**Product**
A hand rivet gun for blind rivets, worked with one hand.

**Who needs it, and why**
Roofers, duct fitters and home users join gutters, ducts and thin sheet. One hand holds the work, so the other must do the riveting. They carry the tool all day, often on a ladder.

**What it must do**
- Set blind rivets to ISO 15977 of 2.4, 3.2, 4.0 and 4.8 mm. Their stems are about 1.5, 1.9, 2.3 and 2.8 mm thick.
- Break the hardest stems, at 5.5 kN, with no more than 350 N from one hand. Short finishing squeezes are acceptable.
- Draw the stem at least 5 mm in a full squeeze.
- Let spent stems leave when the tool is tipped, without another tool.
- Keep whatever is swapped between rivet sizes on the tool.
- Stay shut in a tool bag, and release without tools.

**Limits**
- Span across the handles at mid-grip: up to 60 mm locked and 100 mm open.
- Overall length: up to 240 mm.
- Mass: up to 550 g.
- A hard squeeze of 400 N at mid-grip must not bend anything for good.
- Outdoor use: rain, grit, sun, wet or oily hands.

**Business**
- 20,000 a year.
- A middle-priced tool. Cost matters, but not ahead of working life.
- We are an ordinary hand-tool maker with machining, presswork, welding and assembly. Regular suppliers offer forging, casting, plastic and rubber moulding, powder metal, extrusion, wire forming, heat treatment, plating, painting and standard hardware.

The designer's answer:

**What a rivet asks of the hand**

The stem first needs a long, light pull to swell the rivet, then a short, hard one to break. The brief gives 5.5 kN for the break. I size the load path for 6.5 kN, about a fifth more. From 350 N, 5.5 kN needs a ratio of 15.7:1.

A plain lever has that ratio all the way. With about 1 mm to close the jaws and 5 mm to pull, the hand would travel 6 × 15.7 = 94 mm, before friction. From a closed span of about 50 mm, the handles would open to about 145 mm. A shorter stroke brings them in, but fails the 5 mm. The ratio must therefore change during the squeeze.

**A toggle behind the nose**

The nose stands square to two handles: a fixed one in front for the fingers, and a lever behind for the palm. An 11 mm link swings on a pivot in the body and carries one of the lever's pins. A second pin, 15 mm away, joins the lever to a pull rod. The link's swing lets the rod run straight. A lever pivoted directly on the body would move the rod's pin on an arc, and need a slot that carries the full pull.

The lever swings 34.2° and the rod moves 6.9 mm. The rod moves 16.5 mm per radian with the handles open and 4.3 at the closed stop. With the hand 135 mm below the rod's pin, the ratio at the stop is (135 − 4.3) / 4.3 = 30:1 before friction. I estimate 23:1 with it. The price is only about 7:1 as the jaws bite.

**One set of jaws for four stems**

Separate jaws for each size would mean opening the tool to change rivets. Instead, three jaws slide in a case with a taper of 12° a side. They close to 1.2 mm and, with the largest nosepiece fitted, open to about 3.3 mm. Only the nosepiece changes. Its bore is 1.8, 2.2, 2.7 or 3.2 mm, which clears the stems by 0.3 to 0.4 mm. Larger nosepieces have longer tails, which hold the jaws further back and wider with the lever open. Each size then bites after 1.0 to 1.3 mm of stroke.

A spring and pusher behind the jaws start the grip, and the pull wedges it tighter. The jaws are metal injection moulded in tool steel, since 60,000 small toothed pieces a year suit a mould. The case is turned, hardened and ground.

**A clear way out for the stems**

Stems leave through the pusher, the spring and the hollow rod. The narrowest place behind the jaws is 3.5 mm, against a 2.8 mm stem. A pin on the rod's axis would block this passage, so the rod has a deep collar and its pin passes 5 mm below the axis. That offset makes a couple of 6.5 kN × 5 mm = 32.5 N·m. A zinc guide around the rod's tail and the jaw case in its sleeve take it.

The rod is turned from 42CrMo4 and hardened. At its thread relief, 11.5 mm outside and 8.5 mm inside, 6.5 kN gives 138 MPa. A 45° cone with a 3 mm root radius leads the pull into the collar.

**Returning the force to the hand**

The rivet's flange presses the nosepiece against a steel sleeve, and the sleeve's shoulder against the body. These threads only locate. The shoulder bears on about 120 mm², or 54 MPa on the aluminium.

At the closed stop the link carries the pull plus the hand's force, about 6.9 kN in compression. Its 7 × 12 mm waist sees 82 MPa, which sintered steel can take: common copper grades yield above 200 MPa. The pivot screw has a plain 7 mm shank with about 4.5 mm of seat in each cheek: 6,900 / (2 × 4.5 × 7) = 110 MPa. Its M5 tip screws into a boss on the far side, outside the bearing length.

The lever is a channel of 2 mm C45 steel, pressed and then hardened. Its ears take the pins at 6,900 / (2 × 2 × 5) = 345 MPa, too much for soft sheet.

**Frame and handles**

The body is one aluminium die casting that makes the head, the pivot's seats and the handle. At this volume it pays for a die with two slides, and the hollow opens straight to the rear for the core. Zinc would fill thinner walls, but weighs about 2.4 times as much. The tool is 70 g under its limit, and a body of only 50 g in aluminium would use that up. This one is heavier.

Both grips are moulded in thermoplastic rubber and stretched on. The handles are arcs, so the grips slide along them. A bumper on the rear grip meets the front grip over a cast rib. That is the closed stop, and it takes the blow when a stem snaps. The open stop is the jaw case against the sleeve's front wall.

**Spare sizes and the lock**

Three nosepieces screw into the lever's back at 12.5 mm pitch; the fourth is in the nose. A coloured O-ring under each head resists loosening and, on the lever, shows the size.

A torsion spring opens the lever. A wire loop hinged in the fixed handle's tip hooks behind a lip on the rear grip. A slight squeeze frees it.

**Bought parts and assembly**

Dowels (5 × 18 mm), M3 countersunk screws and O-rings are standard.

1. Push the front grip onto the body.
2. Load jaws, pusher and spring into the case, and screw on the rod.
3. Push the rear grip onto the lever. Pin the opening spring, link and rod between its ears.
4. Slide this unit into the body from behind and fit the pivot screw.
5. Fit the rear guide and its four screws, then the sleeve.
6. Add nosepieces with their rings, the loop and the badge.

Jaws, pins, pivot and rod tail go in greased.

**Check against the brief**

- **Four rivet sizes:** met, with the bores above.
- **5.5 kN from 350 N:** to be tested. By estimate it holds only over the last 0.3 mm of the stroke. At the bite, 350 N gives about 2.4 kN. Hard rivets need short finishing squeezes, which the brief accepts. Each also spends stroke on the teeth's bite and the tool's stretch, so work out this take-up first.
- **5 mm of stem a squeeze:** not shown. 6.9 − 1.3 = 5.6 mm at worst, but each 0.1 mm that the teeth sink into the stem costs 0.1 / tan 12° = 0.5 mm. If a trial falls short, the nosepiece tails must be shortened for an earlier bite.
- **Locked span, 60 mm:** met, 54 mm.
- **Open span, 100 mm:** missed, 116 mm; the jaws bite at 108 mm. Cutting the stroke by 0.6 mm would gain only 0.6 / 16.5 × (135 − 16.5) = 4 mm. I keep the stroke. A small hand starts high on the grips. Before release, the pins of link and lever must be laid out anew to reach 100 mm, so that the rod makes its stroke in a smaller swing. That costs force at the bite and means more finishing squeezes, and the pull at the closed stop has to be worked out again. The model still has the old pin layout, which opens to 116 mm.
- **Length, 240 mm:** met, 216 mm.
- **Mass, 550 g:** met, 480 g.
- **400 N without lasting bend:** to be tested. I estimate that the lever starts to yield at about 670 N. The casting will bed in locally at the pivot hole's rim, and in the handle's throat above 400 N. If a stem refuses to break at the very end, 400 N could pull about 9 kN. The pivot's seats would then average about 155 MPa, close to the casting's yield. So the pivot needs longer seats or steel bushes, and the throat more metal; neither is in the model yet. The pivot screw would see a bending stress of about 4,900 × 5.75 / 33.7 = 840 MPa, and needs a strength class to suit.
- **Spent stems:** the passage is wide enough; falling out by tipping is to be tested.
- **Swapped parts stay on the tool:** met, three in the lever and one in the nose.
- **Stays shut, releases without tools:** release met; holding in a bag is to be tested.
- **Outdoor use:** to be tested. The rod, case and link are only blackened and greased, so they need oil. The grips' TPE needs a grade that stands sun and oil. The opening spring works at about 1,460 MPa when shut, so its life needs a test too.
- **Working life:** open. Fatigue of casting and rod, including the couple's bending, must be calculated, and jaw wear tested.
- **Cost:** not costed.

design.py (build123d, millimetres) builds the pieces and their assembly, and ends with product, the parts list, where each made piece names the folder of its shop programs. Its other words: bodies: what moves as one, the first standing still; joins: how the copies of a body hold; joints: a tree, each at 0 in the pose drawn; after: joints that move first; holds_by: the pair that keeps a setting, or hand, or load; stops: copies that meet at the end of a range; loops: pins that close a linkage; followers: pushed along until they touch; springs: their two ends; order: each copy with the way it comes from, and how far; show: about six seconds of the product at work; stands: false if it is held, hung or bolted down; yearly: how many are made in a year; spec: the ratings, loads, sizes and flows of such a product; turn: leaves its place by turning. Part 1 of 2:

FILE: design.py
"""One-hand blind rivet gun, locked shut. X runs back along the pull rod from the body's front face; side views are (x, z)."""
from functools import cache
from math import acos, asin, atan2, cos, degrees, pi, radians, sin, tan

from build123d import *


AXIS_HEIGHT = 201.1
SIDE = Plane.XZ


def polar(centre, r, angle):
    return Vector(centre) + Vector(r * cos(radians(angle)), r * sin(radians(angle)))


def slope(angle):
    return tan(radians(angle))


def space(point, y=0):
    return Vector(point.X, y, point.Y)


PIVOT = Vector(16, -13.5)
PIVOT_D, PIVOT_HOLE, PIVOT_SEAT, PIVOT_THREAD, PIVOT_PITCH, PIVOT_BOSS = 7, 7.1, 11, 5, 0.8, 5  # the plain shank reaches y = PIVOT_SEAT in the far cheek
LINK_LENGTH, LINK_RISE, LINK_WIDTH, LINK_EYES, LINK_WAIST, LINK_HOLE = 11, 5.5, 12, (5.5, 4.1), 7, 7.2
LINK_PIN = polar(PIVOT, LINK_LENGTH, LINK_RISE)
ROD_PIN, SPRING_PIN = Vector(40, -5), Vector(35.5, -22.5)  # the rod's pin passes under the stems' passage
PIN_D, PIN_LENGTH, PIN_LEAD, PIN_HOLE, PIN_SEAT = 5, 18, 0.8, 5.1, 4.98  # dowels (ISO 8734), tight in the lever, turning in rod and link
OPEN, SHUT = -30.7, 3.5  # how far the lever is squeezed from the locked place


def link_turn(swing):
    arm = (LINK_PIN - ROD_PIN).rotate(Axis.Z, -swing)
    return degrees(asin((ROD_PIN.Y + arm.Y - PIVOT.Y) / LINK_LENGTH)) - LINK_RISE


def rod_travel(swing):
    arm = (LINK_PIN - ROD_PIN).rotate(Axis.Z, -swing)
    return polar(PIVOT, LINK_LENGTH, LINK_RISE + link_turn(swing)).X - arm.X - ROD_PIN.X


# Nosepieces, for standard blind rivets (ISO 15977) of 2.4, 3.2, 4.0 and 4.8 mm
NOSEPIECES = {"2.4": (1.8, 7.6), "3.2": (2.2, 8.6), "4.0": (2.7, 9.6), "4.8": (3.2, 10.7)}  # bore, length under the head
NOSE_D, NOSE_HEAD = 11.5, 7.5
NOSE_THREAD, NOSE_PITCH, NOSE_SHANK, NOSE_NECK, NOSE_TAIL = 8, 0.75, 5.3, 1.3, 5.5
RING_BORE, RING_CORD, RING_GAP, RING_SEAT = 7, 1.5, 1.3, 10.2

# Nose sleeve; its hexagon takes a 24 mm spanner (ISO 272). The short threads of sleeve and nosepiece only locate: the pull presses their shoulders home
SLEEVE_D, SLEEVE_LENGTH, SLEEVE_HEX, SLEEVE_TURN, SLEEVE_KNURL = 22, 30.5, 24, 17, (-26.5, -11.5)
SLEEVE_THREAD, SLEEVE_SHANK, SLEEVE_BORE, SLEEVE_WALL = 20, 8, 16, 5.5
SLEEVE_TIP_D, SLEEVE_TIP, SLEEVE_CONE_D, HEX_CORNERS, HEX_CHAMFERS = 14.6, 1.5, 17, 28, (-10.5, -5, -1.7)
KNURL_HELIX, KNURL_DEPTH, SLEEVE_DIAMONDS, NOSE_DIAMONDS = 33, 0.25, 40, 24
SLEEVE_FLOOR = SLEEVE_WALL - SLEEVE_LENGTH
FINE_PITCH, RELIEF, RELIEF_DEPTH = 1, 2, 0.75  # threads of sleeve and rod

# Jaw case, jaws, pusher and jaw spring
CASE_D, CASE_LENGTH, CASE_MOUTH, CASE_THREAD, CASE_TAPPED = 15.8, 30, 7, 13, 16.5
CASE_BORE, CASE_FLATS, CASE_FLAT_LENGTH, TAPER = CASE_THREAD - FINE_PITCH, 14, 5, 12
CASE_X = round(SLEEVE_FLOOR - rod_travel(OPEN), 1)  # with the lever open, the case stops on the sleeve's floor
JAW_D, JAW_LENGTH, JAW_PROUD, JAW_SHUT, JAW_CONE = 9, 10, 0.5, 1.2, 25
JAW_MOUTHS, JAW_GAP, TOOTH_R, TOOTH_PITCH, TOOTH_DEPTH, TEETH = (2.9, 4), 0.04, 1.4, 0.8, 0.3, 8
JAW_X = CASE_X - JAW_PROUD
PUSHER_D, PUSHER_LENGTH, PUSHER_BORE, PUSHER_TIP, SPIGOT_D, SPIGOT = 8.3, 14, 3.5, 4.2, 6, 4
PUSHER_X = JAW_X + JAW_LENGTH - (JAW_MOUTHS[1] - PUSHER_TIP / 2) * slope(JAW_CONE)
COIL_D, COIL_WIRE, COIL_TURNS, COIL_FREE = 8, 0.7, 8, 27

# Pull rod
ROD_END, TAIL_D = 61.5, 9.4
ROD_SHANK, ROD_D, POCKET_D, POCKET_DEPTH = 13.5, 12, 8.5, 26
FUNNEL_D, ROD_BORE, OUTLET_D, OUTLET_X = 5.8, 3.5, 5.5, 46  # the stems' passage
SHOULDER_D, COLLAR_D, COLLAR_FRONT, COLLAR_BACK, COLLAR_TOP, COLLAR_WIDTH = 15, 21, ROD_PIN.X - 3, ROD_PIN.X + 4.5, 5, 12.4
COLLAR_FOOT, COLLAR_CONE, COLLAR_ROOT = -8.8, 45, 3  # a flat under the pin; a cone with a round root leads the pull from the waist to the pin's eye
CONE_X = COLLAR_FRONT - (COLLAR_D - ROD_D) / 2 / slope(COLLAR_CONE)
FLATS_X = CONE_X - 0.5
ROD_SHOULDER = CASE_X + CASE_LENGTH
ROD_FRONT = ROD_SHOULDER - ROD_SHANK
JAW_SLIDE = (ROD_FRONT - JAW_X - JAW_LENGTH) / cos(radians(TAPER))  # until the jaws meet the rod
COIL_FITTED = ROD_FRONT + POCKET_DEPTH - PUSHER_X - PUSHER_LENGTH

# Body
CHEEK, HEAD_TOP, HEAD_RAKE, HEAD_EDGE, BOSS_D, BOSS_LENGTH, DRAFT = 12.5, 14, 20.5, 1.2, 29, 13.5, 1.5
HEAD_CORNER = Vector(43.4, HEAD_TOP)
CROWN = [(3, 13.4, 11), (30, 13.4, 11), (36, HEAD_TOP, 2), (60, HEAD_TOP, 2)]  # x, height, radius of the head's upper edges
HEAD_OUTLINE = [(8, 20), (10, -10), (22, -26), (31, -28.4)]
HEAD_HEEL, HEEL_R = polar(HEAD_CORNER, 31, HEAD_RAKE - 90), 5
ROOM_X, ROOM_HALF, ROOM_TOP, ROOM_BORE, CORE_MEET, SLIDE_END = 19, 9.3, 10.2, 17, 8, 75
ROOM_FLOOR = [(ROOM_X - 1, -21.5), (35, -33), (SLIDE_END + 1, -35)]
GUIDE_SEAT, SEAT_TOP, CHANNEL_HALF, CHANNEL_DRAFT, BODY_TAPPED = 37.5, 10.8, 6.2, 2.5, 9.5
HEAD_D, HEAD_HEIGHT, HEAD_SUNK, HEAD_CLEAR, SOCKET, SOCKET_DEPTH = 9.6, 1.5, 1.5, 0.2, 4, 3  # pivot screw
HEAD_Y, DRILL_POINT = HEAD_SUNK - CHEEK - HEAD_CLEAR, 59
FRONT_CENTRE, HANDLE_BACK, HANDLE_HALF, HANDLE_NOSE, HANDLE_END = Vector(-72, -131), 122.5, 9.5, 6.5, -33.4
NECK = [(8, 1, 24, 13.2), (1, 1.2, 26, 13.2), (-6, 2, 28, 13.2), (-14, 4.6, 32, 13.2), (-21, 8, 35, 13.2), (-27, 10.7, 34.2, 13.2), (-33, 13, 32.1, 12.9), (-40, 15, 32.6, 12.2), (-48, 16.7, 33.4, 11.7),
        (-57, 17.7, 34.2, 11.4), (-66, 18, 34.9, 10.6), (-73, 18.4, 36.2, 9.8), (-80, 20.3, 39.3, HANDLE_HALF), (-89, 24.8, 43.1, HANDLE_HALF)]  # z, front, back, half width
HANDLE = [(15, 106.2), (9, 106.9), (3, 107.6), (-3, 108.3), (-9, 108.9), (-15, 109.4), (-21, 109.8), (-27, 110), (-33, 110.1), (-39, 110.1)]  # angle, radius of the front
CHANNEL = [(-5, 9), (-13, 9.1), (-21, 12), (-30, 15.9), (-40, 18.9), (-52, 21), (-64, 21.7), (-76, 23), (-89, 28.5), (-104, 34.1), (-120, 38.3),
           (-136, 39.9), (-152, 38.7), (-168, 35.1), (-184, 28.4), (-200, 18.4)]  # z, floor
RIB_Z, RIB_THICK = -95.5, 3  # a rib across the channel takes the bumper's blow

# Badge, rear guide and its screws
BADGE_AT, BADGE_SIZE, BADGE_R, BADGE_THICK, BADGE_SUNK, BADGE_RIM = Vector(31.2, -6.6), (17, 25), 3, 0.8, 0.3, 0.8
GUIDE_SCREWS, SCREW_D, SCREW_HEAD, SCREW_LENGTH, SCREW_HOLE, SCREW_SINK = (Vector(41.5, 8), Vector(48, -9)), 3, 5.5, 10, 3.4, 6
GUIDE_BOSS, GUIDE_END, GUIDE_BORE = 17.5, 53.5, 9.5
GUIDE_FRONT, GUIDE_FOOT, GUIDE_PLAY, GUIDE_SUNK, GUIDE_CLEAR = 45.4, -12.2, 0.2, 0.5, 0.5
GUIDE_BEVEL, BEVEL_WALL = -50, 1.5  # a bevel behind the lower screws clears the open lever

# Lever
SHEET, LEVER_HALF, LEVER_R, LEVER_RAKE, LEVER_KNEE = 2, 8.5, 3.2, 16.5, 22
STORE, STORE_PITCH, BACK_TOP, LEVER_DEPTH = Vector(53, -41.7), 12.5, 19, 14
REAR_CENTRE, LEVER_BACK, INNER_CENTRE, LEVER_FRONT = Vector(-27, -135), 112, Vector(-27, -137), 99.8
LEVER_END, EAR_R, FLARE_R, FLARE, SCOOP_R, SCOOP_DEPTH = -31.5, 4.6, 10, 48, 6, 7.5
EAR_TOP, EAR_REACH, TOE_R = 118, 23.5, 7  # the ears' upper edge leaves the rod's pin at this angle
BARB, BARBS = 0.6, (30, 26, 5, -15)  # barbs on the edges, at these angles, keep the grip on


def on_lever(up, out=0):
    """A place by the lever's straight back, from the middle nosepiece."""
    return STORE + Vector(out, up).rotate(Axis.Z, LEVER_RAKE)


KNEE_TURN = degrees(acos((LEVER_KNEE + (STORE - REAR_CENTRE).rotate(Axis.Z, -LEVER_RAKE).X) / (LEVER_KNEE + LEVER_BACK)))
KNEE_ANGLE = LEVER_RAKE + KNEE_TURN
STORES = [STORE_PITCH, 0, -STORE_PITCH]

# Grips; rows are the angle about the handle's centre, the radius of the rounded side and the depth of its rounding
GRIP_WALL, GRIP_STRETCH, GRIP_EDGE, GRIP_TIP = 2.5, 0.3, 3.5, 5
FRONT_MOUTH, FRONT_MOUTH_TILT, FRONT_END = Vector(30, -78.8), 2.5, -35.2
FRONT_GRIP = [*[(a, 102.7, 9) for a in (36, 33, 30, 27, 24)], (21, 102.9, 9), (18, 103.2, 9), (15, 103.6, 9), (12, 103.9, 9), (9, 104.1, 9), (6.8, 103.8, 9.6), (5.1, 102.5, 11.3), (3.9, 100.2, 14), (3.1, 98, 16.4),
              (2.2, 97.1, 17.4), (1.3, 98, 16.5), (0.7, 100.2, 14.4), (-0.2, 102.8, 11.9), (-1.7, 104.7, 10), (-3.8, 105.7, 9), (-7, 106.1, 9), (-12, 106.5, 9),
              (-18, 107, 9), (-24, 107.3, 9), (-28.5, 107.4, 9), (-31.3, 107.4, 9)]
REAR_MOUTH, REAR_MOUTH_TILT, REAR_END, REAR_INSIDE = Vector(59, -72), 59.5, -34.2, 97.5
REAR_GRIP = [*[(a, 117, 8.5) for a in (48, 46, 44, 42, 40, 38, 36)], (34, 117.3, 9), (31.8, 118.4, 10.3), (30.3, 119.7, 11.8), (29.3, 120.4, 12.6), (28.5, 119.7, 12), (27.8, 118, 10.6),
             (26.7, 116.2, 9), (24.8, 115.1, 8), (21.5, 115, 8), (16, 115, 8), (8, 115, 8), (0, 115, 8), (-8, 115, 8), (-16, 115, 8), (-22, 115, 8), (-26.5, 115, 8),
             (-29.3, 114.9, 8), (-31, 114.5, 8)]
LIP = 118.3  # hooks the loop, behind it
# Grooves: first angle, step, count, radii of the blunt end, the middle and the run-out, and how far round these two lie
FRONT_GROOVES = [(17, -4.15, 3, (114, 108.6, 104.5), (2.2, 6)), (-11.6, -3.7, 6, (116.3, 111.2, 107.9), (2.4, 6)), (-32, 0, 1, (112.8, 110.4, 108.3), (1.3, 3.2))]
REAR_GROOVES = [(14.4, -4.18, 12, (106.3, 111.2, 114.4), (2, 5.8))]
GROOVE_R, GROOVE_LIFT = 0.85, (0.15, 0.15, 0.2, 0.45, 1.1)
BUMPER, BUMPER_HALF = [(58, -86.5), (55.7, -90.8), (52.6, -91.6), (53.8, -98.6), (61, -98.4), (63.5, -100.5)], 8  # it stands on both of the lever's edges
SLEEVE_LEAN, SLOT_TOP, SLOT_SIZE, SLOT_FROM = 28, -119, (13, 83), -60  # the slot lies square to the rear grip's sleeve, and is measured so

# Lock loop and opening spring
LOOP_AT, LOOP_WIRE, LOOP_LENGTH, LOOP_HALF, LOOP_TILT, LOOP_R = Vector(28.3, -191.7), 2, 44.3, 13.5, -3.8, 9
LOOP_BEND, LOOP_TIP, LOOP_HOLE, LOOP_SWING, LOOP_RANGE = 4, 5.5, 2.2, 86, (-60, 271)
EYE_MOUTH, EYE_D, EYE_END = 3.5, 1.7, 10.6  # the front grip's eyes pinch the wire, so that the loop stays where it is put
SPRING_WIRE, SPRING_R, SPRING_PITCH, SPRING_TURNS, SPRING_BEND, SPRING_TOE, SPRING_FREE = 1.6, 5.5, 1.65, 6, 3.6, 2, 103
SPRING_TIPS = (Vector(21.7 + SPRING_WIRE / 2, -64), on_lever(STORE_PITCH / 2, -SHEET - SPRING_WIRE / 2 - 0.1))


def spun(profile):
    """A turned shape about X from (x, diameter) pairs, inside then outside."""
    with BuildPart() as shape:
        with BuildSketch():
            Polygon(*[(x, d / 2) for x, d in profile], align=None)
        revolve(axis=Axis.X)
    return shape.part


def cross_hole(at, d, y0=-20, y1=20):
    return Solid.make_cylinder(d / 2, y1 - y0, Plane(space(at, y0), z_dir=(0, 1, 0)))


def section(crest, flat, half, nose, edge):
    """A handle's section between two points of the side view: elliptic at the crest, flat with round edges opposite."""
    deep = (flat - crest).length
    side = [(deep, half - edge), (deep, half), (deep - 2 * edge, half), (0.55 * nose, half), (0, 0.42 * half)]
    with BuildSketch() as shape:
        with BuildLine():
            skin = BSpline(side + [(x, -y) for x, y in side[::-1]], knots=[0, 0, *range(9), 8, 8], degree=2)
            Line(skin @ 0, skin @ 1)
        make_face()
    way = space(flat - crest)
    return Plane(space(crest), x_dir=way, z_dir=way.cross(Vector(0, 1, 0))) * shape.face()


def lofted(sections):
    with BuildPart() as shape:
        loft(sections)
    return shape.part


def room_half(x):
    return ROOM_HALF + (x - ROOM_X) * slope(DRAFT)


def handle(less=0):
    rows = [(Vector(front + less, z), Vector(back - less, z), half) for z, front, back, half in NECK]
    rows += [(polar(FRONT_CENTRE, r + less, a), polar(FRONT_CENTRE, HANDLE_BACK - less, a), HANDLE_HALF) for a, r in HANDLE]
    with BuildPart() as shape:
        add(lofted([section(front, back, half - less, HANDLE_NOSE, 1.5) for front, back, half in rows]))
        split(bisect_by=Plane.XY.offset(-6), keep=Keep.BOTTOM)
        for side in (1, -1):
            split(bisect_by=Plane((0, side * CHEEK, 0), z_dir=(0, -side, 0)))
            split(bisect_by=Plane(space(polar(FRONT_CENTRE, HANDLE_BACK, HANDLE_END)), z_dir=space(polar((0, 0), 1, HANDLE_END + 90), side * slope(2 * DRAFT))))
    return shape.part


def room_section(x, top, radius, play=0):
    with BuildSketch() as shape:
        Rectangle(2 * (room_half(x) - play), 50, align=(Align.CENTER, Align.MAX))
        fillet(shape.vertices().group_by(Axis.Y)[-1], radius)
    return Plane.YZ.offset(x) * Pos(0, top + (x - GUIDE_SEAT) * slope(DRAFT) - play) * shape.face()


@cache
def body_room():
    """The hollow of head and handle, open to the rear."""
    channel = []
    for z, floor in CHANNEL:
        mouth = CHANNEL_HALF + (SLIDE_END - floor) * slope(CHANNEL_DRAFT)
        with BuildSketch() as shape:
            Polygon((floor, CHANNEL_HALF), (floor, -CHANNEL_HALF), (SLIDE_END, -mouth), (SLIDE_END, mouth), align=None)
            fillet(shape.vertices().group_by(Axis.X)[0], 1.5)
        channel.append(Pos(0, 0, z) * shape.face())
    with BuildPart() as room:
        loft([room_section(x, ROOM_TOP, 8.5) for x in (ROOM_X, SLIDE_END)], ruled=True)
        loft([room_section(x, SEAT_TOP, 1.2) for x in (GUIDE_SEAT, SLIDE_END)], ruled=True)
        with BuildSketch(SIDE):
            Polygon((ROOM_X - 1, 20), *ROOM_FLOOR, (SLIDE_END + 1, 20), align=None)
        extrude(amount=15, both=True, mode=Mode.INTERSECT)
        fillet(room.edges().filter_by(lambda e: e.center().X < GUIDE_SEAT - 1 and abs(e.center().Y) > 1 and (e.center().Z < -15 or e.center().X < ROOM_X + 0.01)), 0.6)
        add(spun([(CORE_MEET, 0), (ROOM_X + 1, 0), (ROOM_X + 1, ROOM_BORE + 2 * (ROOM_X + 1 - CORE_MEET) * slope(DRAFT)), (CORE_MEET, ROOM_BORE)]))
        add(lofted(channel))
        with BuildSketch(SIDE):
            root, top = RIB_THICK / 2 + 20 * slope(CHANNEL_DRAFT), degrees(asin((RIB_Z - FRONT_CENTRE.Y) / HANDLE_BACK))
            crest = [polar(FRONT_CENTRE, HANDLE_BACK - GRIP_STRETCH, top + side * degrees(RIB_THICK / 2 / HANDLE_BACK)) for side in (-1, 1)]
            Polygon(*crest, (crest[0].X - 20, RIB_Z + root), (crest[0].X - 20, RIB_Z - root), align=None)
        extrude(amount=HANDLE_HALF, both=True, mode=Mode.SUBTRACT)
    return room.part


@cache
def body_blank():
    """The casting's outside."""
    with BuildPart() as head:
        for x, top, radius in CROWN:
            with BuildSketch(Plane.YZ.offset(x)) as half:
                Polygon((0, -35), (CHEEK, -35), (CHEEK, top - CHEEK * slope(DRAFT)), (0, top), align=None)
                fillet(half.vertices().group_by(Axis.X)[-1].sort_by(Axis.Y)[-1], radius)
        loft(ruled=True)
        with BuildSketch(SIDE) as side:
            Polygon(*HEAD_OUTLINE, HEAD_HEEL, polar(HEAD_CORNER, 7, HEAD_RAKE + 90), align=None)
            fillet(side.vertices().sort_by(Axis.X)[-1], HEEL_R)
        extrude(amount=-CHEEK - 1, taper=DRAFT, mode=Mode.INTERSECT)
        rim = head.edges().filter_by(lambda e: e.center().X > GUIDE_SEAT and e.center().Y > 1 and side.sketch.wire().distance_to(space(Vector(e.center().X, e.center().Z))) < 0.6)
        fillet(rim, HEAD_EDGE)
        mirror(about=SIDE)
    with BuildPart() as body:
        with BuildSketch() as boss:
            Polygon((0, 0), (BOSS_LENGTH + 4, 0), (BOSS_LENGTH + 4, BOSS_D / 2 - 3), (BOSS_LENGTH, BOSS_D / 2), (0, BOSS_D / 2), align=None)
            fillet(boss.vertices().group_by(Axis.Y)[-1], 2)
        revolve(axis=Axis.X)
        add(head.part)
        add(handle())
        seat = SIDE.offset(CHEEK - BADGE_SUNK) * Pos(BADGE_AT) * Rot(0, 0, HEAD_RAKE)
        with BuildSketch(seat * Pos(0, 0, -2)):
            RectangleRounded(*[s + 2 * BADGE_RIM + 0.8 for s in BADGE_SIZE], BADGE_R + BADGE_RIM + 0.4)
        extrude(amount=2 + BADGE_THICK - 0.1, taper=5)
        with BuildSketch(seat):
            RectangleRounded(*[s + 0.3 for s in BADGE_SIZE], BADGE_R + 0.15)
        extrude(amount=2, taper=-5, mode=Mode.SUBTRACT)
        with BuildSketch(SIDE.offset(CHEEK - HEAD_SUNK)):
            with Locations(PIVOT):
                Circle(HEAD_D / 2 + 0.1)
        extrude(amount=HEAD_SUNK + 1, taper=-2 * DRAFT, mode=Mode.SUBTRACT)
        with BuildSketch(SIDE.offset(-CHEEK - PIVOT_BOSS)):  # boss for the pivot screw's thread
            with Locations(PIVOT):
                Circle(PIVOT_THREAD)
        extrude(amount=PIVOT_BOSS + 4, taper=-5)
        fillet(body.edges(Select.NEW), 0.6)
    return body.part


def make_body():
    minor = SLEEVE_THREAD - FINE_PITCH
    with BuildPart() as body:
        add(body_blank())
        add(body_room(), mode=Mode.SUBTRACT)
        add(spun([(-1, 0), (BODY_TAPPED + RELIEF + minor / 2 / slope(DRILL_POINT), 0), (BODY_TAPPED + RELIEF, minor), (BODY_TAPPED, minor), (BODY_TAPPED, SLEEVE_THREAD), (-1, SLEEVE_THREAD)]), mode=Mode.SUBTRACT)
        with Locations(space(PIVOT)):
            add(spun([(-CHEEK, 0), (-CHEEK, PIVOT_HOLE), (PIVOT_SEAT, PIVOT_HOLE), (PIVOT_SEAT + PIVOT_HOLE / 2 / slope(DRILL_POINT), 0)]), rotation=(0, 0, 90), mode=Mode.SUBTRACT)
        add([cross_hole(PIVOT, PIVOT_THREAD), cross_hole(LOOP_AT, LOOP_HOLE)], mode=Mode.SUBTRACT)
        for cheek in (SIDE.offset(CHEEK), Plane(origin=(0, CHEEK, 0), z_dir=(0, 1, 0))):
            with Locations([Plane(space(at, cheek.origin.Y), z_dir=cheek.z_dir) for at in GUIDE_SCREWS]):
                CounterSinkHole(SCREW_HOLE / 2, SCREW_SINK / 2, 5, 90)
    return body.part


def guide_back():
    return Plane(space(HEAD_CORNER), z_dir=space(polar((0, 0), 1, HEAD_RAKE))).offset(-GUIDE_SUNK)


def guide_bevel():
    return Plane(space(GUIDE_SCREWS[1]), z_dir=space(polar((0, 0), 1, GUIDE_BEVEL))).offset(SCREW_D / 2 + BEVEL_WALL)

def guide_blank():
    with BuildPart() as guide:
        loft([room_section(x, SEAT_TOP, 1.5, GUIDE_PLAY) for x in (GUIDE_SEAT + 0.8, GUIDE_END + 2)], ruled=True)
        with BuildSketch(SIDE) as side:
            ears = ROD_PIN.Y + EAR_R + GUIDE_CLEAR
            Polygon((GUIDE_SEAT, 15), (GUIDE_SEAT, ears + 0.4), (GUIDE_FRONT, ears), (GUIDE_FRONT, GUIDE_FOOT + 0.3), (GUIDE_END + 3, GUIDE_FOOT), (GUIDE_END + 3, 15), align=None)
            foot, arch = side.vertices().filter_by(lambda v: v.X == GUIDE_FRONT).sort_by(Axis.Y)
            fillet(arch, EAR_R)
            fillet(side.vertices().sort_by_distance(foot)[0], 1)
        extrude(amount=15, both=True, mode=Mode.INTERSECT)
        with BuildPart(mode=Mode.SUBTRACT) as room:  # for the rod's collar
            with BuildSketch(Plane.YZ.offset(GUIDE_FRONT)):
                with Locations((0, COLLAR_TOP + GUIDE_CLEAR)):
                    RectangleRounded(COLLAR_WIDTH + 2 * GUIDE_CLEAR, COLLAR_D, 1, align=(Align.CENTER, Align.MAX))
            extrude(amount=GUIDE_SEAT - GUIDE_FRONT, taper=-DRAFT)
            fillet(room.edges().group_by(Axis.X)[-1], 0.5)
        split(bisect_by=guide_back(), keep=Keep.BOTTOM)
        split(bisect_by=guide_bevel(), keep=Keep.BOTTOM)
        boss = spun([(GUIDE_SEAT, 0), (GUIDE_END, 0), (GUIDE_END, GUIDE_BOSS - 4), (GUIDE_END - 1.8, GUIDE_BOSS - 0.3), (GUIDE_SEAT, GUIDE_BOSS + 0.4)])
        add(boss.split(guide_back()))
    return guide.part


def make_rear_guide():
    with BuildPart() as guide:
        add(guide_blank())
        add(spun([(GUIDE_SEAT, 0), (ROD_END, 0), (ROD_END, GUIDE_BORE), (GUIDE_SEAT, GUIDE_BORE)]), mode=Mode.SUBTRACT)
        add([cross_hole(at, SCREW_D) for at in GUIDE_SCREWS], mode=Mode.SUBTRACT)
    return guide.part


def across(centre, angle):
    """The plane across the lever's arc at this angle; its x is the radius."""
    return Plane(space(centre), x_dir=space(polar((0, 0), 1, angle)), z_dir=space(polar((0, 0), 1, angle + 90)))


def lever_form(inset=0, deep=30, past=0):
    """The solid that the lever's channel encloses, inset from its outside. Between the ears the back is flared and cut away."""
    with BuildLine() as path:
        grip = CenterArc(REAR_CENTRE, LEVER_BACK, LEVER_END - 1 - past, KNEE_ANGLE - LEVER_END + 1 + past)
        knee = JernArc(grip @ 1, grip % 1, LEVER_KNEE, -KNEE_TURN)
        back = Line(knee @ 1, on_lever(BACK_TOP + 1.5))
        flare = JernArc(back @ 1, back % 1, FLARE_R, -FLARE)
        PolarLine(flare @ 1, 20 + past, direction=flare % 1)
    with BuildPart() as form:
        with BuildSketch(across(REAR_CENTRE, LEVER_END - 1 - past)) as shape:
            with Locations((LEVER_BACK - inset, 0)):
                Rectangle(deep, 2 * (LEVER_HALF - inset), align=(Align.MAX, Align.CENTER))
            fillet(shape.vertices().group_by(Axis.X)[-1], LEVER_R + SHEET - inset)
        sweep(path=SIDE * path.wire())
    return form.part


def make_lever():
    with BuildSketch(SIDE) as side:
        with BuildLine():
            tip, knee = polar(INNER_CENTRE, LEVER_FRONT, LEVER_END + 1), polar(INNER_CENTRE, LEVER_FRONT, KNEE_ANGLE - 1)
            RadiusArc(knee, tip, LEVER_FRONT)
            TangentArc(on_lever(-10, -LEVER_DEPTH), knee, tangent=on_lever(-1) - STORE)
            top = CenterArc(ROD_PIN, EAR_R, -17, EAR_TOP + 17) @ 1
            FilletPolyline(on_lever(-10, -LEVER_DEPTH), on_lever(16, -LEVER_DEPTH), polar(top, EAR_REACH, EAR_TOP + 90), top, radius=[10, TOE_R])
            FilletPolyline(polar(ROD_PIN, EAR_R, -17), on_lever(BACK_TOP, -SCOOP_DEPTH), on_lever(BACK_TOP, 10), radius=SCOOP_R)
            Polyline(on_lever(BACK_TOP, 10), (100, -60), polar(REAR_CENTRE, 150, LEVER_END), tip)
        make_face()
        for a in BARBS:
            Polygon(polar(INNER_CENTRE, LEVER_FRONT + BARB, a - 3), polar(INNER_CENTRE, LEVER_FRONT + BARB, a), polar(INNER_CENTRE, LEVER_FRONT - BARB, a), align=None)
        with Locations(ROD_PIN, LINK_PIN, SPRING_PIN):
            Circle(PIN_SEAT / 2, mode=Mode.SUBTRACT)
    with BuildPart() as lever:
        add(lever_form())
        add(lever_form(SHEET, past=1), mode=Mode.SUBTRACT)
        extrude(side.sketch, amount=LEVER_HALF + 1, both=True, mode=Mode.INTERSECT)
        with Locations([Plane(space(on_lever(up)), z_dir=space(on_lever(0, 1) - STORE)) for up in STORES]):
            Hole(NOSE_THREAD / 2, 2 * SHEET)
    return lever.part


def grip_skin(centre, rows, flat_centre, flat, half, end, tip_r):
    """A grip's outside, closed by a rounded tip."""
    inward = 1 if flat > tip_r else -1
    rows = [(a, r, nose, 0) for a, r, nose in rows]
    for turn in (15, 35, 55, 72, 88):
        back = GRIP_TIP * (1 - sin(radians(turn)))
        rows.append((end + degrees(back / flat), tip_r, rows[-1][2], GRIP_TIP * (1 - cos(radians(turn)))))
    shift = lambda a: (flat_centre - centre).dot(polar((0, 0), 1, a))
    return lofted([section(polar(centre, r + inward * less, a), polar(centre, flat + shift(a) - inward * less, a), half - less, nose - less * 0.9, GRIP_EDGE - less / 2) for a, r, nose, less in rows])


def grooves(skin, centre, fields):
    """Round cutters for the curved grooves on both sides; they lift out of the skin toward the crest."""
    cutters = []
    for first, step, count, radii, sweep_round in fields:
        for k in range(count):
            line = Edge.make_three_point_arc(*[space(polar(centre, r, first + k * step + a), -15) for r, a in zip(radii, (0, *sweep_round))])
            hits = [skin.find_intersection_points(Axis(line @ (n / 4), (0, 1, 0)))[0] for n in range(5)]
            cutters.append(wire(Edge.make_spline([point + normal * lift for (point, normal), lift in zip(hits, GROOVE_LIFT)]), 2 * GROOVE_R))
    return cutters + [cutter.mirror(SIDE) for cutter in cutters]


def mouth(at, tilt):
    return Plane(space(at), z_dir=space(polar((0, 0), 1, tilt + 90)))


@cache
def front_grip_blank():
    with BuildPart() as grip:
        add(grip_skin(FRONT_CENTRE, FRONT_GRIP, FRONT_CENTRE, HANDLE_BACK + GRIP_WALL, HANDLE_HALF + GRIP_WALL, FRONT_END, FRONT_GRIP[-1][1]))
        split(bisect_by=mouth(FRONT_MOUTH, FRONT_MOUTH_TILT), keep=Keep.BOTTOM)
        fillet(grip.faces().filter_by(GeomType.PLANE).sort_by(Axis.Z)[-1].edges(), 1)
        add(grooves(grip.part, FRONT_CENTRE, FRONT_GROOVES), mode=Mode.SUBTRACT)
        eye = [(EYE_END, EYE_D), (HANDLE_HALF + GRIP_WALL - 0.3, EYE_MOUTH), (LOOP_HALF, EYE_MOUTH), (LOOP_HALF, 0)]
        with Locations(space(LOOP_AT)):
            add(spun([(-y, d) for y, d in eye[::-1]] + eye), rotation=(0, 0, 90), mode=Mode.SUBTRACT)
    return grip.part


def make_front_grip():
    with BuildPart() as grip:
        add(front_grip_blank())
        add(handle(GRIP_STRETCH), mode=Mode.SUBTRACT)
    return grip.part


def rear_grip_room():
    with BuildPart() as room:
        with BuildSketch(across(REAR_CENTRE, KNEE_ANGLE + 5)) as shape:
            with Locations((LEVER_BACK - GRIP_STRETCH, 0)):
                Rectangle(LEVER_DEPTH + 2, 2 * (LEVER_HALF - GRIP_STRETCH), align=(Align.MAX, Align.CENTER))
            fillet(shape.vertices().group_by(Axis.X)[-1], LEVER_R + SHEET)
        revolve(axis=Axis(space(REAR_CENTRE), (0, 1, 0)), revolution_arc=KNEE_ANGLE + 5.1 - LEVER_END)
        add(cross_hole(INNER_CENTRE, 2 * (LEVER_FRONT + GRIP_STRETCH)), mode=Mode.SUBTRACT)
    return room.part


def rear_grip_slot():
    """Below the bumper the grip is open toward the fixed handle, like the lever's channel, and the slot runs out at the tip."""
    with BuildPart() as slot:
        with BuildSketch(Plane(Rot(0, -SLEEVE_LEAN, 0) * Plane.YZ.offset(SLOT_FROM).location)):
            with Locations((0, SLOT_TOP)):
                RectangleRounded(*SLOT_SIZE, 3, align=(Align.CENTER, Align.MAX))
        extrude(amount=20 - SLOT_FROM, taper=0.5)
        add(cross_hole(REAR_CENTRE, 2 * (LEVER_BACK - SHEET)), mode=Mode.INTERSECT)
    return slot.part


@cache
def rear_grip_blank():
    with BuildPart() as grip:
        add(grip_skin(REAR_CENTRE, REAR_GRIP, INNER_CENTRE, REAR_INSIDE, LEVER_HALF + GRIP_WALL, REAR_END, LIP))
        split(bisect_by=mouth(REAR_MOUTH, REAR_MOUTH_TILT), keep=Keep.BOTTOM)
        fillet(grip.faces().filter_by(GeomType.PLANE).sort_by(Axis.Z)[-1].edges(), 0.8)
        add(grooves(grip.part, REAR_CENTRE, REAR_GROOVES), mode=Mode.SUBTRACT)
        with BuildSketch(SIDE) as bumper:
            Polygon(*BUMPER, polar(INNER_CENTRE, LEVER_FRONT - 0.5, 24), align=None)
            fillet(bumper.vertices().sort_by(Axis.X)[:2], 2.8)
        extrude(amount=BUMPER_HALF, both=True, taper=DRAFT)
    return grip.part


def make_rear_grip():
    with BuildPart() as grip:
        add(rear_grip_blank())
        add([rear_grip_room(), rear_grip_slot()], mode=Mode.SUBTRACT)
    return grip.part


def sleeve_nose():
    step = SLEEVE_TIP - SLEEVE_LENGTH
    return [(-SLEEVE_LENGTH, SLEEVE_TIP_D - 0.8), (0.4 - SLEEVE_LENGTH, SLEEVE_TIP_D), (step, SLEEVE_TIP_D), (step, SLEEVE_CONE_D), (SLEEVE_KNURL[0], SLEEVE_D),
            (HEX_CHAMFERS[0], SLEEVE_D), (HEX_CHAMFERS[1], HEX_CORNERS)]


def sleeve_shank():
    neck = SLEEVE_THREAD - 2 * RELIEF_DEPTH
    return [(SLEEVE_SHANK, neck), (SLEEVE_SHANK - RELIEF_DEPTH, SLEEVE_THREAD), (RELIEF, SLEEVE_THREAD), (RELIEF, neck), (0, neck), (0, SLEEVE_HEX - 0.5), (HEX_CHAMFERS[2], HEX_CORNERS)]


def knurl(d, start, end, count):
    """The hollows of a diamond knurl about X, so many to a ring."""
    wide = pi * d / count
    step = wide / 2 / slope(KNURL_HELIX)
    with BuildPart() as hollow:
        with BuildSketch() as diamond:
            Polygon((step, 0), (0, wide / 2), (-step, 0), (0, -wide / 2), align=None)
            scale(by=0.9)
        loft([Pos(0, 0, d / 2 + 0.02) * diamond.face(), Vertex(0, 0, d / 2 - KNURL_DEPTH)], ruled=True)
    return [Pos(start + row * step, 0, 0) * Rot(360 * (k + row % 2 / 2) / count, 0, 0) * hollow.part for row in range(1, int((end - start) / step)) for k in range(count)]


def make_nose_sleeve():
    seat = RING_GAP - SLEEVE_LENGTH
    bore = [(SLEEVE_SHANK, SLEEVE_BORE), (SLEEVE_FLOOR, SLEEVE_BORE), (SLEEVE_FLOOR, NOSE_THREAD), (seat, NOSE_THREAD), (seat, RING_SEAT), (-SLEEVE_LENGTH, RING_SEAT)]
    with BuildPart() as sleeve:
        with BuildSketch(Plane.YZ):
            RegularPolygon(SLEEVE_HEX / 2, 6, major_radius=False)
        extrude(amount=SLEEVE_LENGTH + 1, both=True)
        add(spun(bore + sleeve_nose() + sleeve_shank()[::-1]), mode=Mode.INTERSECT)
    return sleeve.part.cut(*knurl(SLEEVE_D, *SLEEVE_KNURL, SLEEVE_DIAMONDS))


def nosepiece_head():
    return [(-NOSE_HEAD, NOSE_D - 1.4), (0.7 - NOSE_HEAD, NOSE_D)]


def nosepiece_shank(size):
    bore, length = NOSEPIECES[size]
    tip = bore + 0.6
    return [(length, tip), (length - (NOSE_TAIL - tip) / 2 * slope(JAW_CONE), NOSE_TAIL), (NOSE_SHANK, NOSE_TAIL), (NOSE_SHANK, RING_BORE), (NOSE_SHANK - 0.5, NOSE_THREAD),
            (NOSE_NECK, NOSE_THREAD), (NOSE_NECK, RING_BORE), (0, RING_BORE), (0, NOSE_D - 0.4), (-0.2, NOSE_D)]


def make_nosepiece(size):
    # With the lever open, the tail's cone spreads the jaws a little wider than the bore
    bore, length = NOSEPIECES[size]
    return spun([(length, bore), (-NOSE_HEAD, bore), *nosepiece_head(), *nosepiece_shank(size)[::-1]]).cut(*knurl(NOSE_D, 0.7 - NOSE_HEAD, 0, NOSE_DIAMONDS))


def rod_front():
    neck = CASE_THREAD - 2 * RELIEF_DEPTH
    return [(ROD_FRONT, neck), (ROD_FRONT + RELIEF_DEPTH, CASE_THREAD), (ROD_SHOULDER - RELIEF, CASE_THREAD), (ROD_SHOULDER - RELIEF, neck), (ROD_SHOULDER, neck), (ROD_SHOULDER, SHOULDER_D),
            (ROD_SHOULDER + 2, SHOULDER_D), (ROD_SHOULDER + 6, ROD_D), (CONE_X, ROD_D), (COLLAR_FRONT, COLLAR_D)]


def rod_tail():
    return [(ROD_END, TAIL_D - 1), (ROD_END - 0.5, TAIL_D), (COLLAR_BACK + 0.5, TAIL_D), (COLLAR_BACK, TAIL_D + 1), (COLLAR_BACK, COLLAR_D - 3), (COLLAR_BACK - 1.5, COLLAR_D)]


def make_pull_rod():
    floor = ROD_FRONT + POCKET_DEPTH
    passage = [(ROD_END, OUTLET_D), (OUTLET_X, OUTLET_D), (OUTLET_X - (OUTLET_D - ROD_BORE) / 2 / slope(DRILL_POINT), ROD_BORE), (floor + (FUNNEL_D - ROD_BORE) / 2 / slope(30), ROD_BORE), (floor, FUNNEL_D)]
    with BuildPart() as rod:
        add(spun([*passage, (floor, POCKET_D), (ROD_FRONT, POCKET_D), *rod_front(), *rod_tail()[::-1]]))
        fillet(rod.edges().filter_by(GeomType.CIRCLE).sort_by(lambda e: abs(e.arc_center.X - CONE_X))[0], COLLAR_ROOT)
        with BuildSketch(Plane.YZ.offset(FLATS_X)):
            Circle(COLLAR_D)
            with Locations((0, COLLAR_TOP)):
                Rectangle(COLLAR_WIDTH, COLLAR_TOP - COLLAR_FOOT, align=(Align.CENTER, Align.MAX), mode=Mode.SUBTRACT)
        extrude(amount=ROD_END - FLATS_X, mode=Mode.SUBTRACT)
        add(cross_hole(ROD_PIN, PIN_HOLE), mode=Mode.SUBTRACT)
    return rod.part


def case_inside():
    return [(CASE_LENGTH, CASE_BORE), ((CASE_BORE - CASE_MOUTH) / 2 / slope(TAPER), CASE_BORE), (0, CASE_MOUTH)]


def case_outside():
    return [(CASE_LENGTH, CASE_D - 0.6), (CASE_LENGTH - 0.3, CASE_D), (1.2, CASE_D), (0, CASE_D - 2.4)]


def make_jaw_case():
    tapped = CASE_LENGTH - CASE_TAPPED
    with BuildPart() as case:
        add(spun([(CASE_LENGTH, CASE_THREAD), (tapped, CASE_THREAD), (tapped, CASE_BORE), *case_inside()[1:], *case_outside()[::-1]]))
        with Locations(*[(0, side * (CASE_FLATS / 2 + 1), 0) for side in (1, -1)]):
            Box(2 * CASE_FLAT_LENGTH, 2, CASE_D, mode=Mode.SUBTRACT)
    return case.part


def jaw_back():
    front = CASE_MOUTH - 2 * JAW_PROUD * slope(TAPER) - 0.02
    return [(0, front), ((JAW_D - front) / 2 / slope(TAPER), JAW_D), (JAW_LENGTH, JAW_D)]


def make_jaw():
    """A third of a cone, its back toward +Z."""
    mouth_front, mouth_back = JAW_MOUTHS
    first = mouth_front * slope(JAW_CONE)
    with BuildPart() as jaw:
        add(spun([(JAW_LENGTH - mouth_back * slope(JAW_CONE), 0), (first, 0), (0, 2 * mouth_front), *jaw_back(), (JAW_LENGTH, 2 * mouth_back)]))
        with BuildSketch(Plane.YZ):
            Polygon(*[polar((0, JAW_GAP), r, a) for r, a in ((0, 0), (JAW_D, 30), (JAW_D, 90), (JAW_D, 150))], align=None)
        extrude(amount=JAW_LENGTH, mode=Mode.INTERSECT)
        teeth = [(first + (k + share) * TOOTH_PITCH, 2 * (TOOTH_R + deep)) for k in range(TEETH) for share, deep in ((0, 0), (0.25, TOOTH_DEPTH))]
        with Locations((0, 0, JAW_SHUT / 2 - TOOTH_R)):
            add(spun([(0, 0), (JAW_LENGTH, 0), (JAW_LENGTH, 2 * TOOTH_R), (first + TEETH * TOOTH_PITCH, 2 * TOOTH_R), *teeth[::-1], (0, 2 * TOOTH_R)]), mode=Mode.SUBTRACT)
    return jaw.part


def pusher_nose():
    return [(0, PUSHER_TIP), ((PUSHER_D - PUSHER_TIP) / 2 * slope(JAW_CONE), PUSHER_D)]


def pusher_spigot():
    end = PUSHER_LENGTH + SPIGOT
    return [(end, SPIGOT_D - 0.8), (end - 0.4, SPIGOT_D), (PUSHER_LENGTH, SPIGOT_D), (PUSHER_LENGTH, PUSHER_D - 0.4), (PUSHER_LENGTH - 0.2, PUSHER_D)]


def make_jaw_pusher():
    return spun([(PUSHER_LENGTH + SPIGOT, PUSHER_BORE), (0, PUSHER_BORE), *pusher_nose(), *pusher_spigot()[::-1]])


def make_jaw_spring():
    with BuildPart() as spring:
        with BuildSketch():
            Circle(COIL_D / 2)
            Circle(COIL_D / 2 - COIL_WIRE, mode=Mode.SUBTRACT)
        extrude(amount=COIL_FITTED)
    return spring.part


def link_outline():
    with BuildSketch() as outline:
        for x, r in zip((0, LINK_LENGTH), LINK_EYES):
            with Locations((x, 0)):
                Circle(r)
        Rectangle(LINK_LENGTH, LINK_WAIST, align=(Align.MIN, Align.CENTER))
        fillet(outline.vertices().filter_by(lambda v: 1 < v.X < LINK_LENGTH - 1), 2)
    return outline.sketch


def make_link():
    with BuildPart() as link:
        extrude(link_outline(), amount=LINK_WIDTH / 2, both=True)
        for x, d in ((0, LINK_HOLE), (LINK_LENGTH, PIN_HOLE)):
            with Locations((x, 0)):
                Hole(d / 2)
    return link.part

def pivot_screw_profile(tip_d):
    """From the tip to the top of the head, whose underside is at x = 0."""
    tip, blank = HEAD_Y - CHEEK - PIVOT_BOSS, PIVOT_THREAD - 0.65 * PIVOT_PITCH
    shoulder = [(HEAD_Y - PIVOT_SEAT - (PIVOT_HOLE - d) / 2 / slope(DRILL_POINT), d) for d in (blank, PIVOT_D)]
    run_out = shoulder[0][0] - PIVOT_PITCH
    return [(tip, 0), (tip, tip_d), (run_out, tip_d), (run_out, blank), *shoulder,
            (0, PIVOT_D), (0, HEAD_D), (HEAD_HEIGHT - 0.3, HEAD_D), (HEAD_HEIGHT, HEAD_D - 0.6), (HEAD_HEIGHT, 0)]


def make_pivot_screw():
    """The plain shank bears in both cheeks, and its M5 tip draws the shoulder home in the far one. The socket takes a 4 mm hexagon key (ISO 2936)."""
    with BuildPart() as screw:
        add(spun(pivot_screw_profile(PIVOT_THREAD)), rotation=(0, -90, 0))
        with BuildSketch(Plane.XY.offset(HEAD_HEIGHT)):
            RegularPolygon(SOCKET / 2, 6, major_radius=False)
        extrude(amount=-SOCKET_DEPTH, mode=Mode.SUBTRACT)
    return screw.part


def wire(path, d):
    with BuildPart() as bent:
        with BuildSketch(Plane(path @ 0, z_dir=path % 0)):
            Circle(d / 2)
        sweep(path=path)
    return bent.part


def make_lock_loop():
    with BuildLine() as path:
        FilletPolyline((0, -LOOP_TIP), (0, -LOOP_HALF), (LOOP_LENGTH, -LOOP_HALF), (LOOP_LENGTH, LOOP_HALF), (0, LOOP_HALF), (0, LOOP_TIP), radius=[LOOP_BEND, LOOP_R, LOOP_R, LOOP_BEND])
    return wire(path.wire(), LOOP_WIRE)


def spring_legs():
    """For each leg, where it leaves the coil (degrees) and its length; and the angle that the coil is wound through."""
    reach = [tip - SPRING_PIN for tip in SPRING_TIPS]
    leaves = [degrees(atan2(r.Y, r.X) + side * acos(SPRING_R / r.length)) % 360 for r, side in zip(reach, (-1, 1))]
    return leaves, [(r.length**2 - SPRING_R**2) ** 0.5 for r in reach], 360 * SPRING_TURNS + leaves[0] - leaves[1]


def make_opening_spring():
    """The coil's axis is Z."""
    leaves, lengths, wound = spring_legs()
    half = SPRING_PITCH * wound / 720
    with BuildPart() as spring:
        coil = Rot(0, 0, leaves[1]) * Edge.make_helix(SPRING_PITCH, 2 * half, SPRING_R, center=(0, 0, -half))
        with BuildSketch(Plane(coil @ 0, z_dir=polar((0, 0), 1, leaves[1] + 90))):
            Circle(SPRING_WIRE / 2)
        sweep(path=coil, is_frenet=True)
        for leave, tip, side in zip(leaves, SPRING_TIPS, (1, -1)):
            root, corner = polar((0, 0, side * half), SPRING_R, leave), tip - SPRING_PIN + (0, 0, side * half)
            with BuildLine(mode=Mode.PRIVATE) as leg:
                FilletPolyline(root, corner, corner - (0, 0, side * (SPRING_BEND + SPRING_TOE)), radius=SPRING_BEND)
            add(wire(leg.wire(), SPRING_WIRE))
    return spring.part


def make_badge():
    with BuildPart() as badge:
        with BuildSketch():
            RectangleRounded(*BADGE_SIZE, BADGE_R)
        extrude(amount=BADGE_THICK)
    return badge.part


def make_pin():
    end = [(PIN_LENGTH / 2 - PIN_LEAD, PIN_D), (PIN_LENGTH / 2, PIN_D - 2 * PIN_LEAD * slope(15)), (PIN_LENGTH / 2, 0)]
    with BuildPart() as pin:
        add(spun([(-x, d) for x, d in end[::-1]] + end), rotation=(0, -90, 0))
    return pin.part


def make_guide_screw():
    cone = (SCREW_HEAD - SCREW_D) / 2
    with BuildPart() as screw:
        add(spun([(-SCREW_LENGTH, 0), (0, 0), (0, SCREW_HEAD), (-0.25, SCREW_HEAD), (-0.25 - cone, SCREW_D), (-SCREW_LENGTH, SCREW_D)]), rotation=(0, -90, 0))
        for plane in (Plane.XZ, Plane.YZ):
            with BuildSketch(plane):
                Polygon((-1.7, 0), (-0.5, -1.8), (0.5, -1.8), (1.7, 0), align=None)
            extrude(amount=0.4, both=True, mode=Mode.SUBTRACT)
    return screw.part


def make_o_ring():
    with BuildPart() as ring:
        Torus((RING_BORE + RING_CORD) / 2, RING_CORD / 2, rotation=(0, 90, 0))
    return ring.part


def place(point, y=0):
    return Vector(point.X, y, point.Y + AXIS_HEIGHT)


def on_axis(x):
    return place(Vector(x, 0))


def stored(slot, along=0):
    """A nosepiece's place on the lever's back."""
    return Pos(place(on_lever(STORES[slot], RING_GAP - along))) * Rot(0, 180 - LEVER_RAKE, 0)


def jaw_way(k):
    return Vector(cos(radians(TAPER)), 0, sin(radians(TAPER))).rotate(Axis.X, 120 * k)


if __name__ == "__main__":
    home, sideways = Pos(on_axis(0)), Rot(90, 0, 0)
    jaw, pin, guide_screw, o_ring = make_jaw(), make_pin(), make_guide_screw(), make_o_ring()
    assembly = Compound(children=[
        home * make_body(),  # Body-1
        home * make_front_grip(),  # Front grip-1
        home * make_lever(),  # Lever-1
        home * make_rear_grip(),  # Rear grip-1
        home * make_rear_guide(),  # Rear guide-1
        home * make_pull_rod(),  # Pull rod-1
        home * Rot(SLEEVE_TURN, 0, 0) * make_nose_sleeve(),  # Nose sleeve-1
        Pos(on_axis(CASE_X)) * make_jaw_case(),  # Jaw case-1
        *[Pos(on_axis(JAW_X)) * Rot(120 * k, 0, 0) * jaw for k in range(3)],  # Jaw
        Pos(on_axis(PUSHER_X)) * make_jaw_pusher(),  # Jaw pusher-1
        Pos(on_axis(PUSHER_X + PUSHER_LENGTH)) * Rot(0, 90, 0) * make_jaw_spring(),  # Jaw spring-1
        Pos(place(PIVOT)) * sideways * Rot(0, 0, LINK_RISE) * make_link(),  # Link-1
        Pos(place(PIVOT, HEAD_Y)) * sideways * Rot(0, 0, 30) * make_pivot_screw(),  # Pivot screw-1
        *[Pos(place(at)) * sideways * pin for at in (ROD_PIN, LINK_PIN, SPRING_PIN)],  # Pin
        Pos(place(SPRING_PIN)) * sideways * make_opening_spring(),  # Opening spring-1
        *[Pos(place(at, side * CHEEK)) * Rot(-90 * side, 0, 0) * Rot(0, 0, HEAD_RAKE) * guide_screw for side in (-1, 1) for at in GUIDE_SCREWS],  # Guide screw
        Pos(on_axis(-SLEEVE_LENGTH)) * make_nosepiece("4.8"),  # Nosepiece 4.8-1
        stored(0) * make_nosepiece("4.0"),  # Nosepiece 4.0-1
        stored(1) * make_nosepiece("3.2"),  # Nosepiece 3.2-1
        stored(2) * make_nosepiece("2.4"),  # Nosepiece 2.4-1
        Pos(on_axis(RING_GAP / 2 - SLEEVE_LENGTH)) * o_ring,  # Yellow O-ring-1
        stored(0, RING_GAP / 2) * o_ring,  # Blue O-ring-1
        stored(1, RING_GAP / 2) * o_ring,  # Green O-ring-1
        stored(2, RING_GAP / 2) * o_ring,  # Red O-ring-1
        Pos(place(LOOP_AT)) * Rot(0, -LOOP_TILT, 0) * make_lock_loop(),  # Lock loop-1
        Pos(place(BADGE_AT, BADGE_SUNK - CHEEK)) * sideways * Rot(0, 0, HEAD_RAKE) * make_badge(),  # Badge-1
    ])


def thread(male, d, pitch, start, end):
    return {"male": male, "d": d, "pitch": pitch, "from": start, "to": end}


def made(folder, material, finish, *threads, **more):
    return {"folder": folder, "material": material, "finish": finish, **({"threads": threads} if threads else {}), **more}


ALLOY, CASE_STEEL, BLACK, GRIP_BLACK = "alloy steel 42CrMo4", "case-hardening steel 16MnCr5", "blackened steel", "#303033 plastic"
RINGS = {"4.8": ("Yellow", "#e6c319"), "4.0": ("Blue", "#1f2f8f"), "3.2": ("Green", "#4f9a86"), "2.4": ("Red", "#8f1618")}
SPARES = ["4.0", "3.2", "2.4"]
REAR, FRONT, NEAR, FAR = [1, 0, 0], [-1, 0, 0], [0, -1, 0], [0, 1, 0]
OFF_LEVER = space(on_lever(0, 1) - STORE)

product = {
    "name": "One-hand blind rivet gun",
    "yearly": 20000,
    "stands": False,
    "pieces": {
        "Body": made("body", "aluminium A380", "#7cc224 paint", thread(False, SLEEVE_THREAD, FINE_PITCH, [0, 0, 0], [BODY_TAPPED, 0, 0]), thread(False, PIVOT_THREAD, PIVOT_PITCH, space(PIVOT, PIVOT_SEAT), space(PIVOT, CHEEK + PIVOT_BOSS))),
        "Front grip": made("front_grip", "TPE", GRIP_BLACK),
        "Lever": made("lever", "steel C45", "#26272a paint", *[thread(False, NOSE_THREAD, NOSE_PITCH, space(on_lever(up)), space(on_lever(up, -SHEET))) for up in STORES]),
        "Rear grip": made("rear_grip", "TPE", GRIP_BLACK),
        "Rear guide": made("rear_guide", "zinc", "#38383d paint"),
        "Pull rod": made("pull_rod", ALLOY, BLACK, thread(True, CASE_THREAD, FINE_PITCH, [ROD_FRONT, 0, 0], [ROD_SHOULDER - RELIEF, 0, 0])),
        "Nose sleeve": made("nose_sleeve", "steel C45", "#4d4743 steel", thread(True, SLEEVE_THREAD, FINE_PITCH, [RELIEF, 0, 0], [SLEEVE_SHANK, 0, 0]), thread(False, NOSE_THREAD, NOSE_PITCH, [RING_GAP - SLEEVE_LENGTH, 0, 0], [SLEEVE_FLOOR, 0, 0])),
        "Jaw case": made("jaw_case", CASE_STEEL, BLACK, thread(False, CASE_THREAD, FINE_PITCH, [CASE_LENGTH - CASE_TAPPED, 0, 0], [CASE_LENGTH, 0, 0])),
        "Jaw": made("jaw", "tool steel O1", "steel"),
        "Jaw pusher": made("jaw_pusher", "free-cutting steel 11SMnPb30", BLACK),
        "Jaw spring": made("jaw_spring", "spring steel", "steel"),
        "Link": made("link", "sintered steel", BLACK),
        "Pivot screw": made("pivot_screw", "bolt steel 23MnB4", BLACK, thread(True, PIVOT_THREAD, PIVOT_PITCH, [0, 0, pivot_screw_profile(0)[0][0]], [0, 0, pivot_screw_profile(0)[2][0]])),
        "Opening spring": made("opening_spring", "spring steel", BLACK, flexible=True),
        **{f"Nosepiece {size}": made(f"nosepiece_{size.replace('.', '')}", ALLOY, BLACK, thread(True, NOSE_THREAD, NOSE_PITCH, [NOSE_NECK, 0, 0], [NOSE_SHANK, 0, 0])) for size in NOSEPIECES},
        "Lock loop": made("lock_loop", "spring steel", "nickel", flexible=True),
        "Badge": made("badge", "aluminium 5052-H32", "#3a3c46 paint"),
        "Pin": {"bought": "hardened dowel pin ISO 8734 5 x 18", "material": "bearing steel 100Cr6", "finish": "steel", "grams": 2.8},
        "Guide screw": {"bought": "countersunk cross-recess screw ISO 7046-2 M3 x 10, class 8.8", "material": "steel", "finish": BLACK, "grams": 0.6,
                        "threads": [thread(True, SCREW_D, 0.5, [0, 0, -1.5], [0, 0, -SCREW_LENGTH])]},
        **{f"{colour} O-ring": {"bought": f"O-ring NBR 7 x 1.5, {colour.lower()}", "material": "rubber NBR", "finish": f"{shade} rubber", "grams": 0.06} for colour, shade in RINGS.values()},
    },
    "bodies": {
        "frame": ["Body-1"],
        "rod": ["Pull rod-1", "Jaw case-1", "Jaw spring-1"],
        "lever": ["Lever-1", "Rear grip-1", "Pin-1", "Pin-2", "Pin-3", "Opening spring-1", *[f"Nosepiece {s}-1" for s in SPARES], *[f"{RINGS[s][0]} O-ring-1" for s in SPARES]],
        "link": ["Link-1"],
        **{f"jaw {k}": [f"Jaw-{k}"] for k in (1, 2, 3)},
        "pusher": ["Jaw pusher-1"],
        "loop": ["Lock loop-1"],
    },
    "joins": [["Front grip-1", "Body-1", "press"], ["Rear grip-1", "Lever-1", "press"], ["Badge-1", "Body-1", "glue"], *[[f"Pin-{k}", "Lever-1", "press"] for k in (1, 2, 3)]],
    "joints": [
        # A squeeze lets the loop swing off the rear grip's lip; it has its whole range once the lever has sprung open
        {"name": "loop", "type": "hinge", "on": "frame", "moves": "loop", "at": place(LOOP_AT), "axis": FAR, "range": LOOP_RANGE, "after": {"lever": OPEN}, "holds_by": ["Lock loop-1", "Front grip-1"]},
        {"name": "rod", "type": "slide", "on": "frame", "moves": "rod", "at": on_axis(0), "axis": REAR, "range": [rod_travel(OPEN), rod_travel(SHUT)]},
        {"name": "lever", "type": "hinge", "on": "rod", "moves": "lever", "at": place(ROD_PIN), "axis": FAR, "range": [OPEN, SHUT], "after": {"loop": LOOP_SWING}},
        {"name": "link", "type": "hinge", "on": "frame", "moves": "link", "at": place(PIVOT), "axis": NEAR, "range": [link_turn(OPEN), link_turn(SHUT)]},
        *[{"name": f"jaw {k + 1}", "type": "slide", "on": "rod", "moves": f"jaw {k + 1}", "at": on_axis(JAW_X), "axis": jaw_way(k), "range": [0, JAW_SLIDE]} for k in range(3)],
        # The pusher goes as far as the jaws drive it, a little less than they slide
        {"name": "pusher", "type": "slide", "on": "rod", "moves": "pusher", "at": on_axis(PUSHER_X), "axis": REAR, "range": [0, JAW_SLIDE]},
    ],
    "loops": [{"between": ["link", "lever"], "at": place(LINK_PIN), "axis": FAR}],
    # Shut, the rear grip's bumper lands over the rib in the fixed handle
    "stops": [{"joint": "lever", "at": OPEN, "between": ["Jaw case-1", "Nose sleeve-1"]}, {"joint": "lever", "at": SHUT, "between": ["Rear grip-1", "Front grip-1"]},
              *[{"joint": "loop", "at": at, "between": ["Lock loop-1", "Front grip-1"]} for at in LOOP_RANGE]],
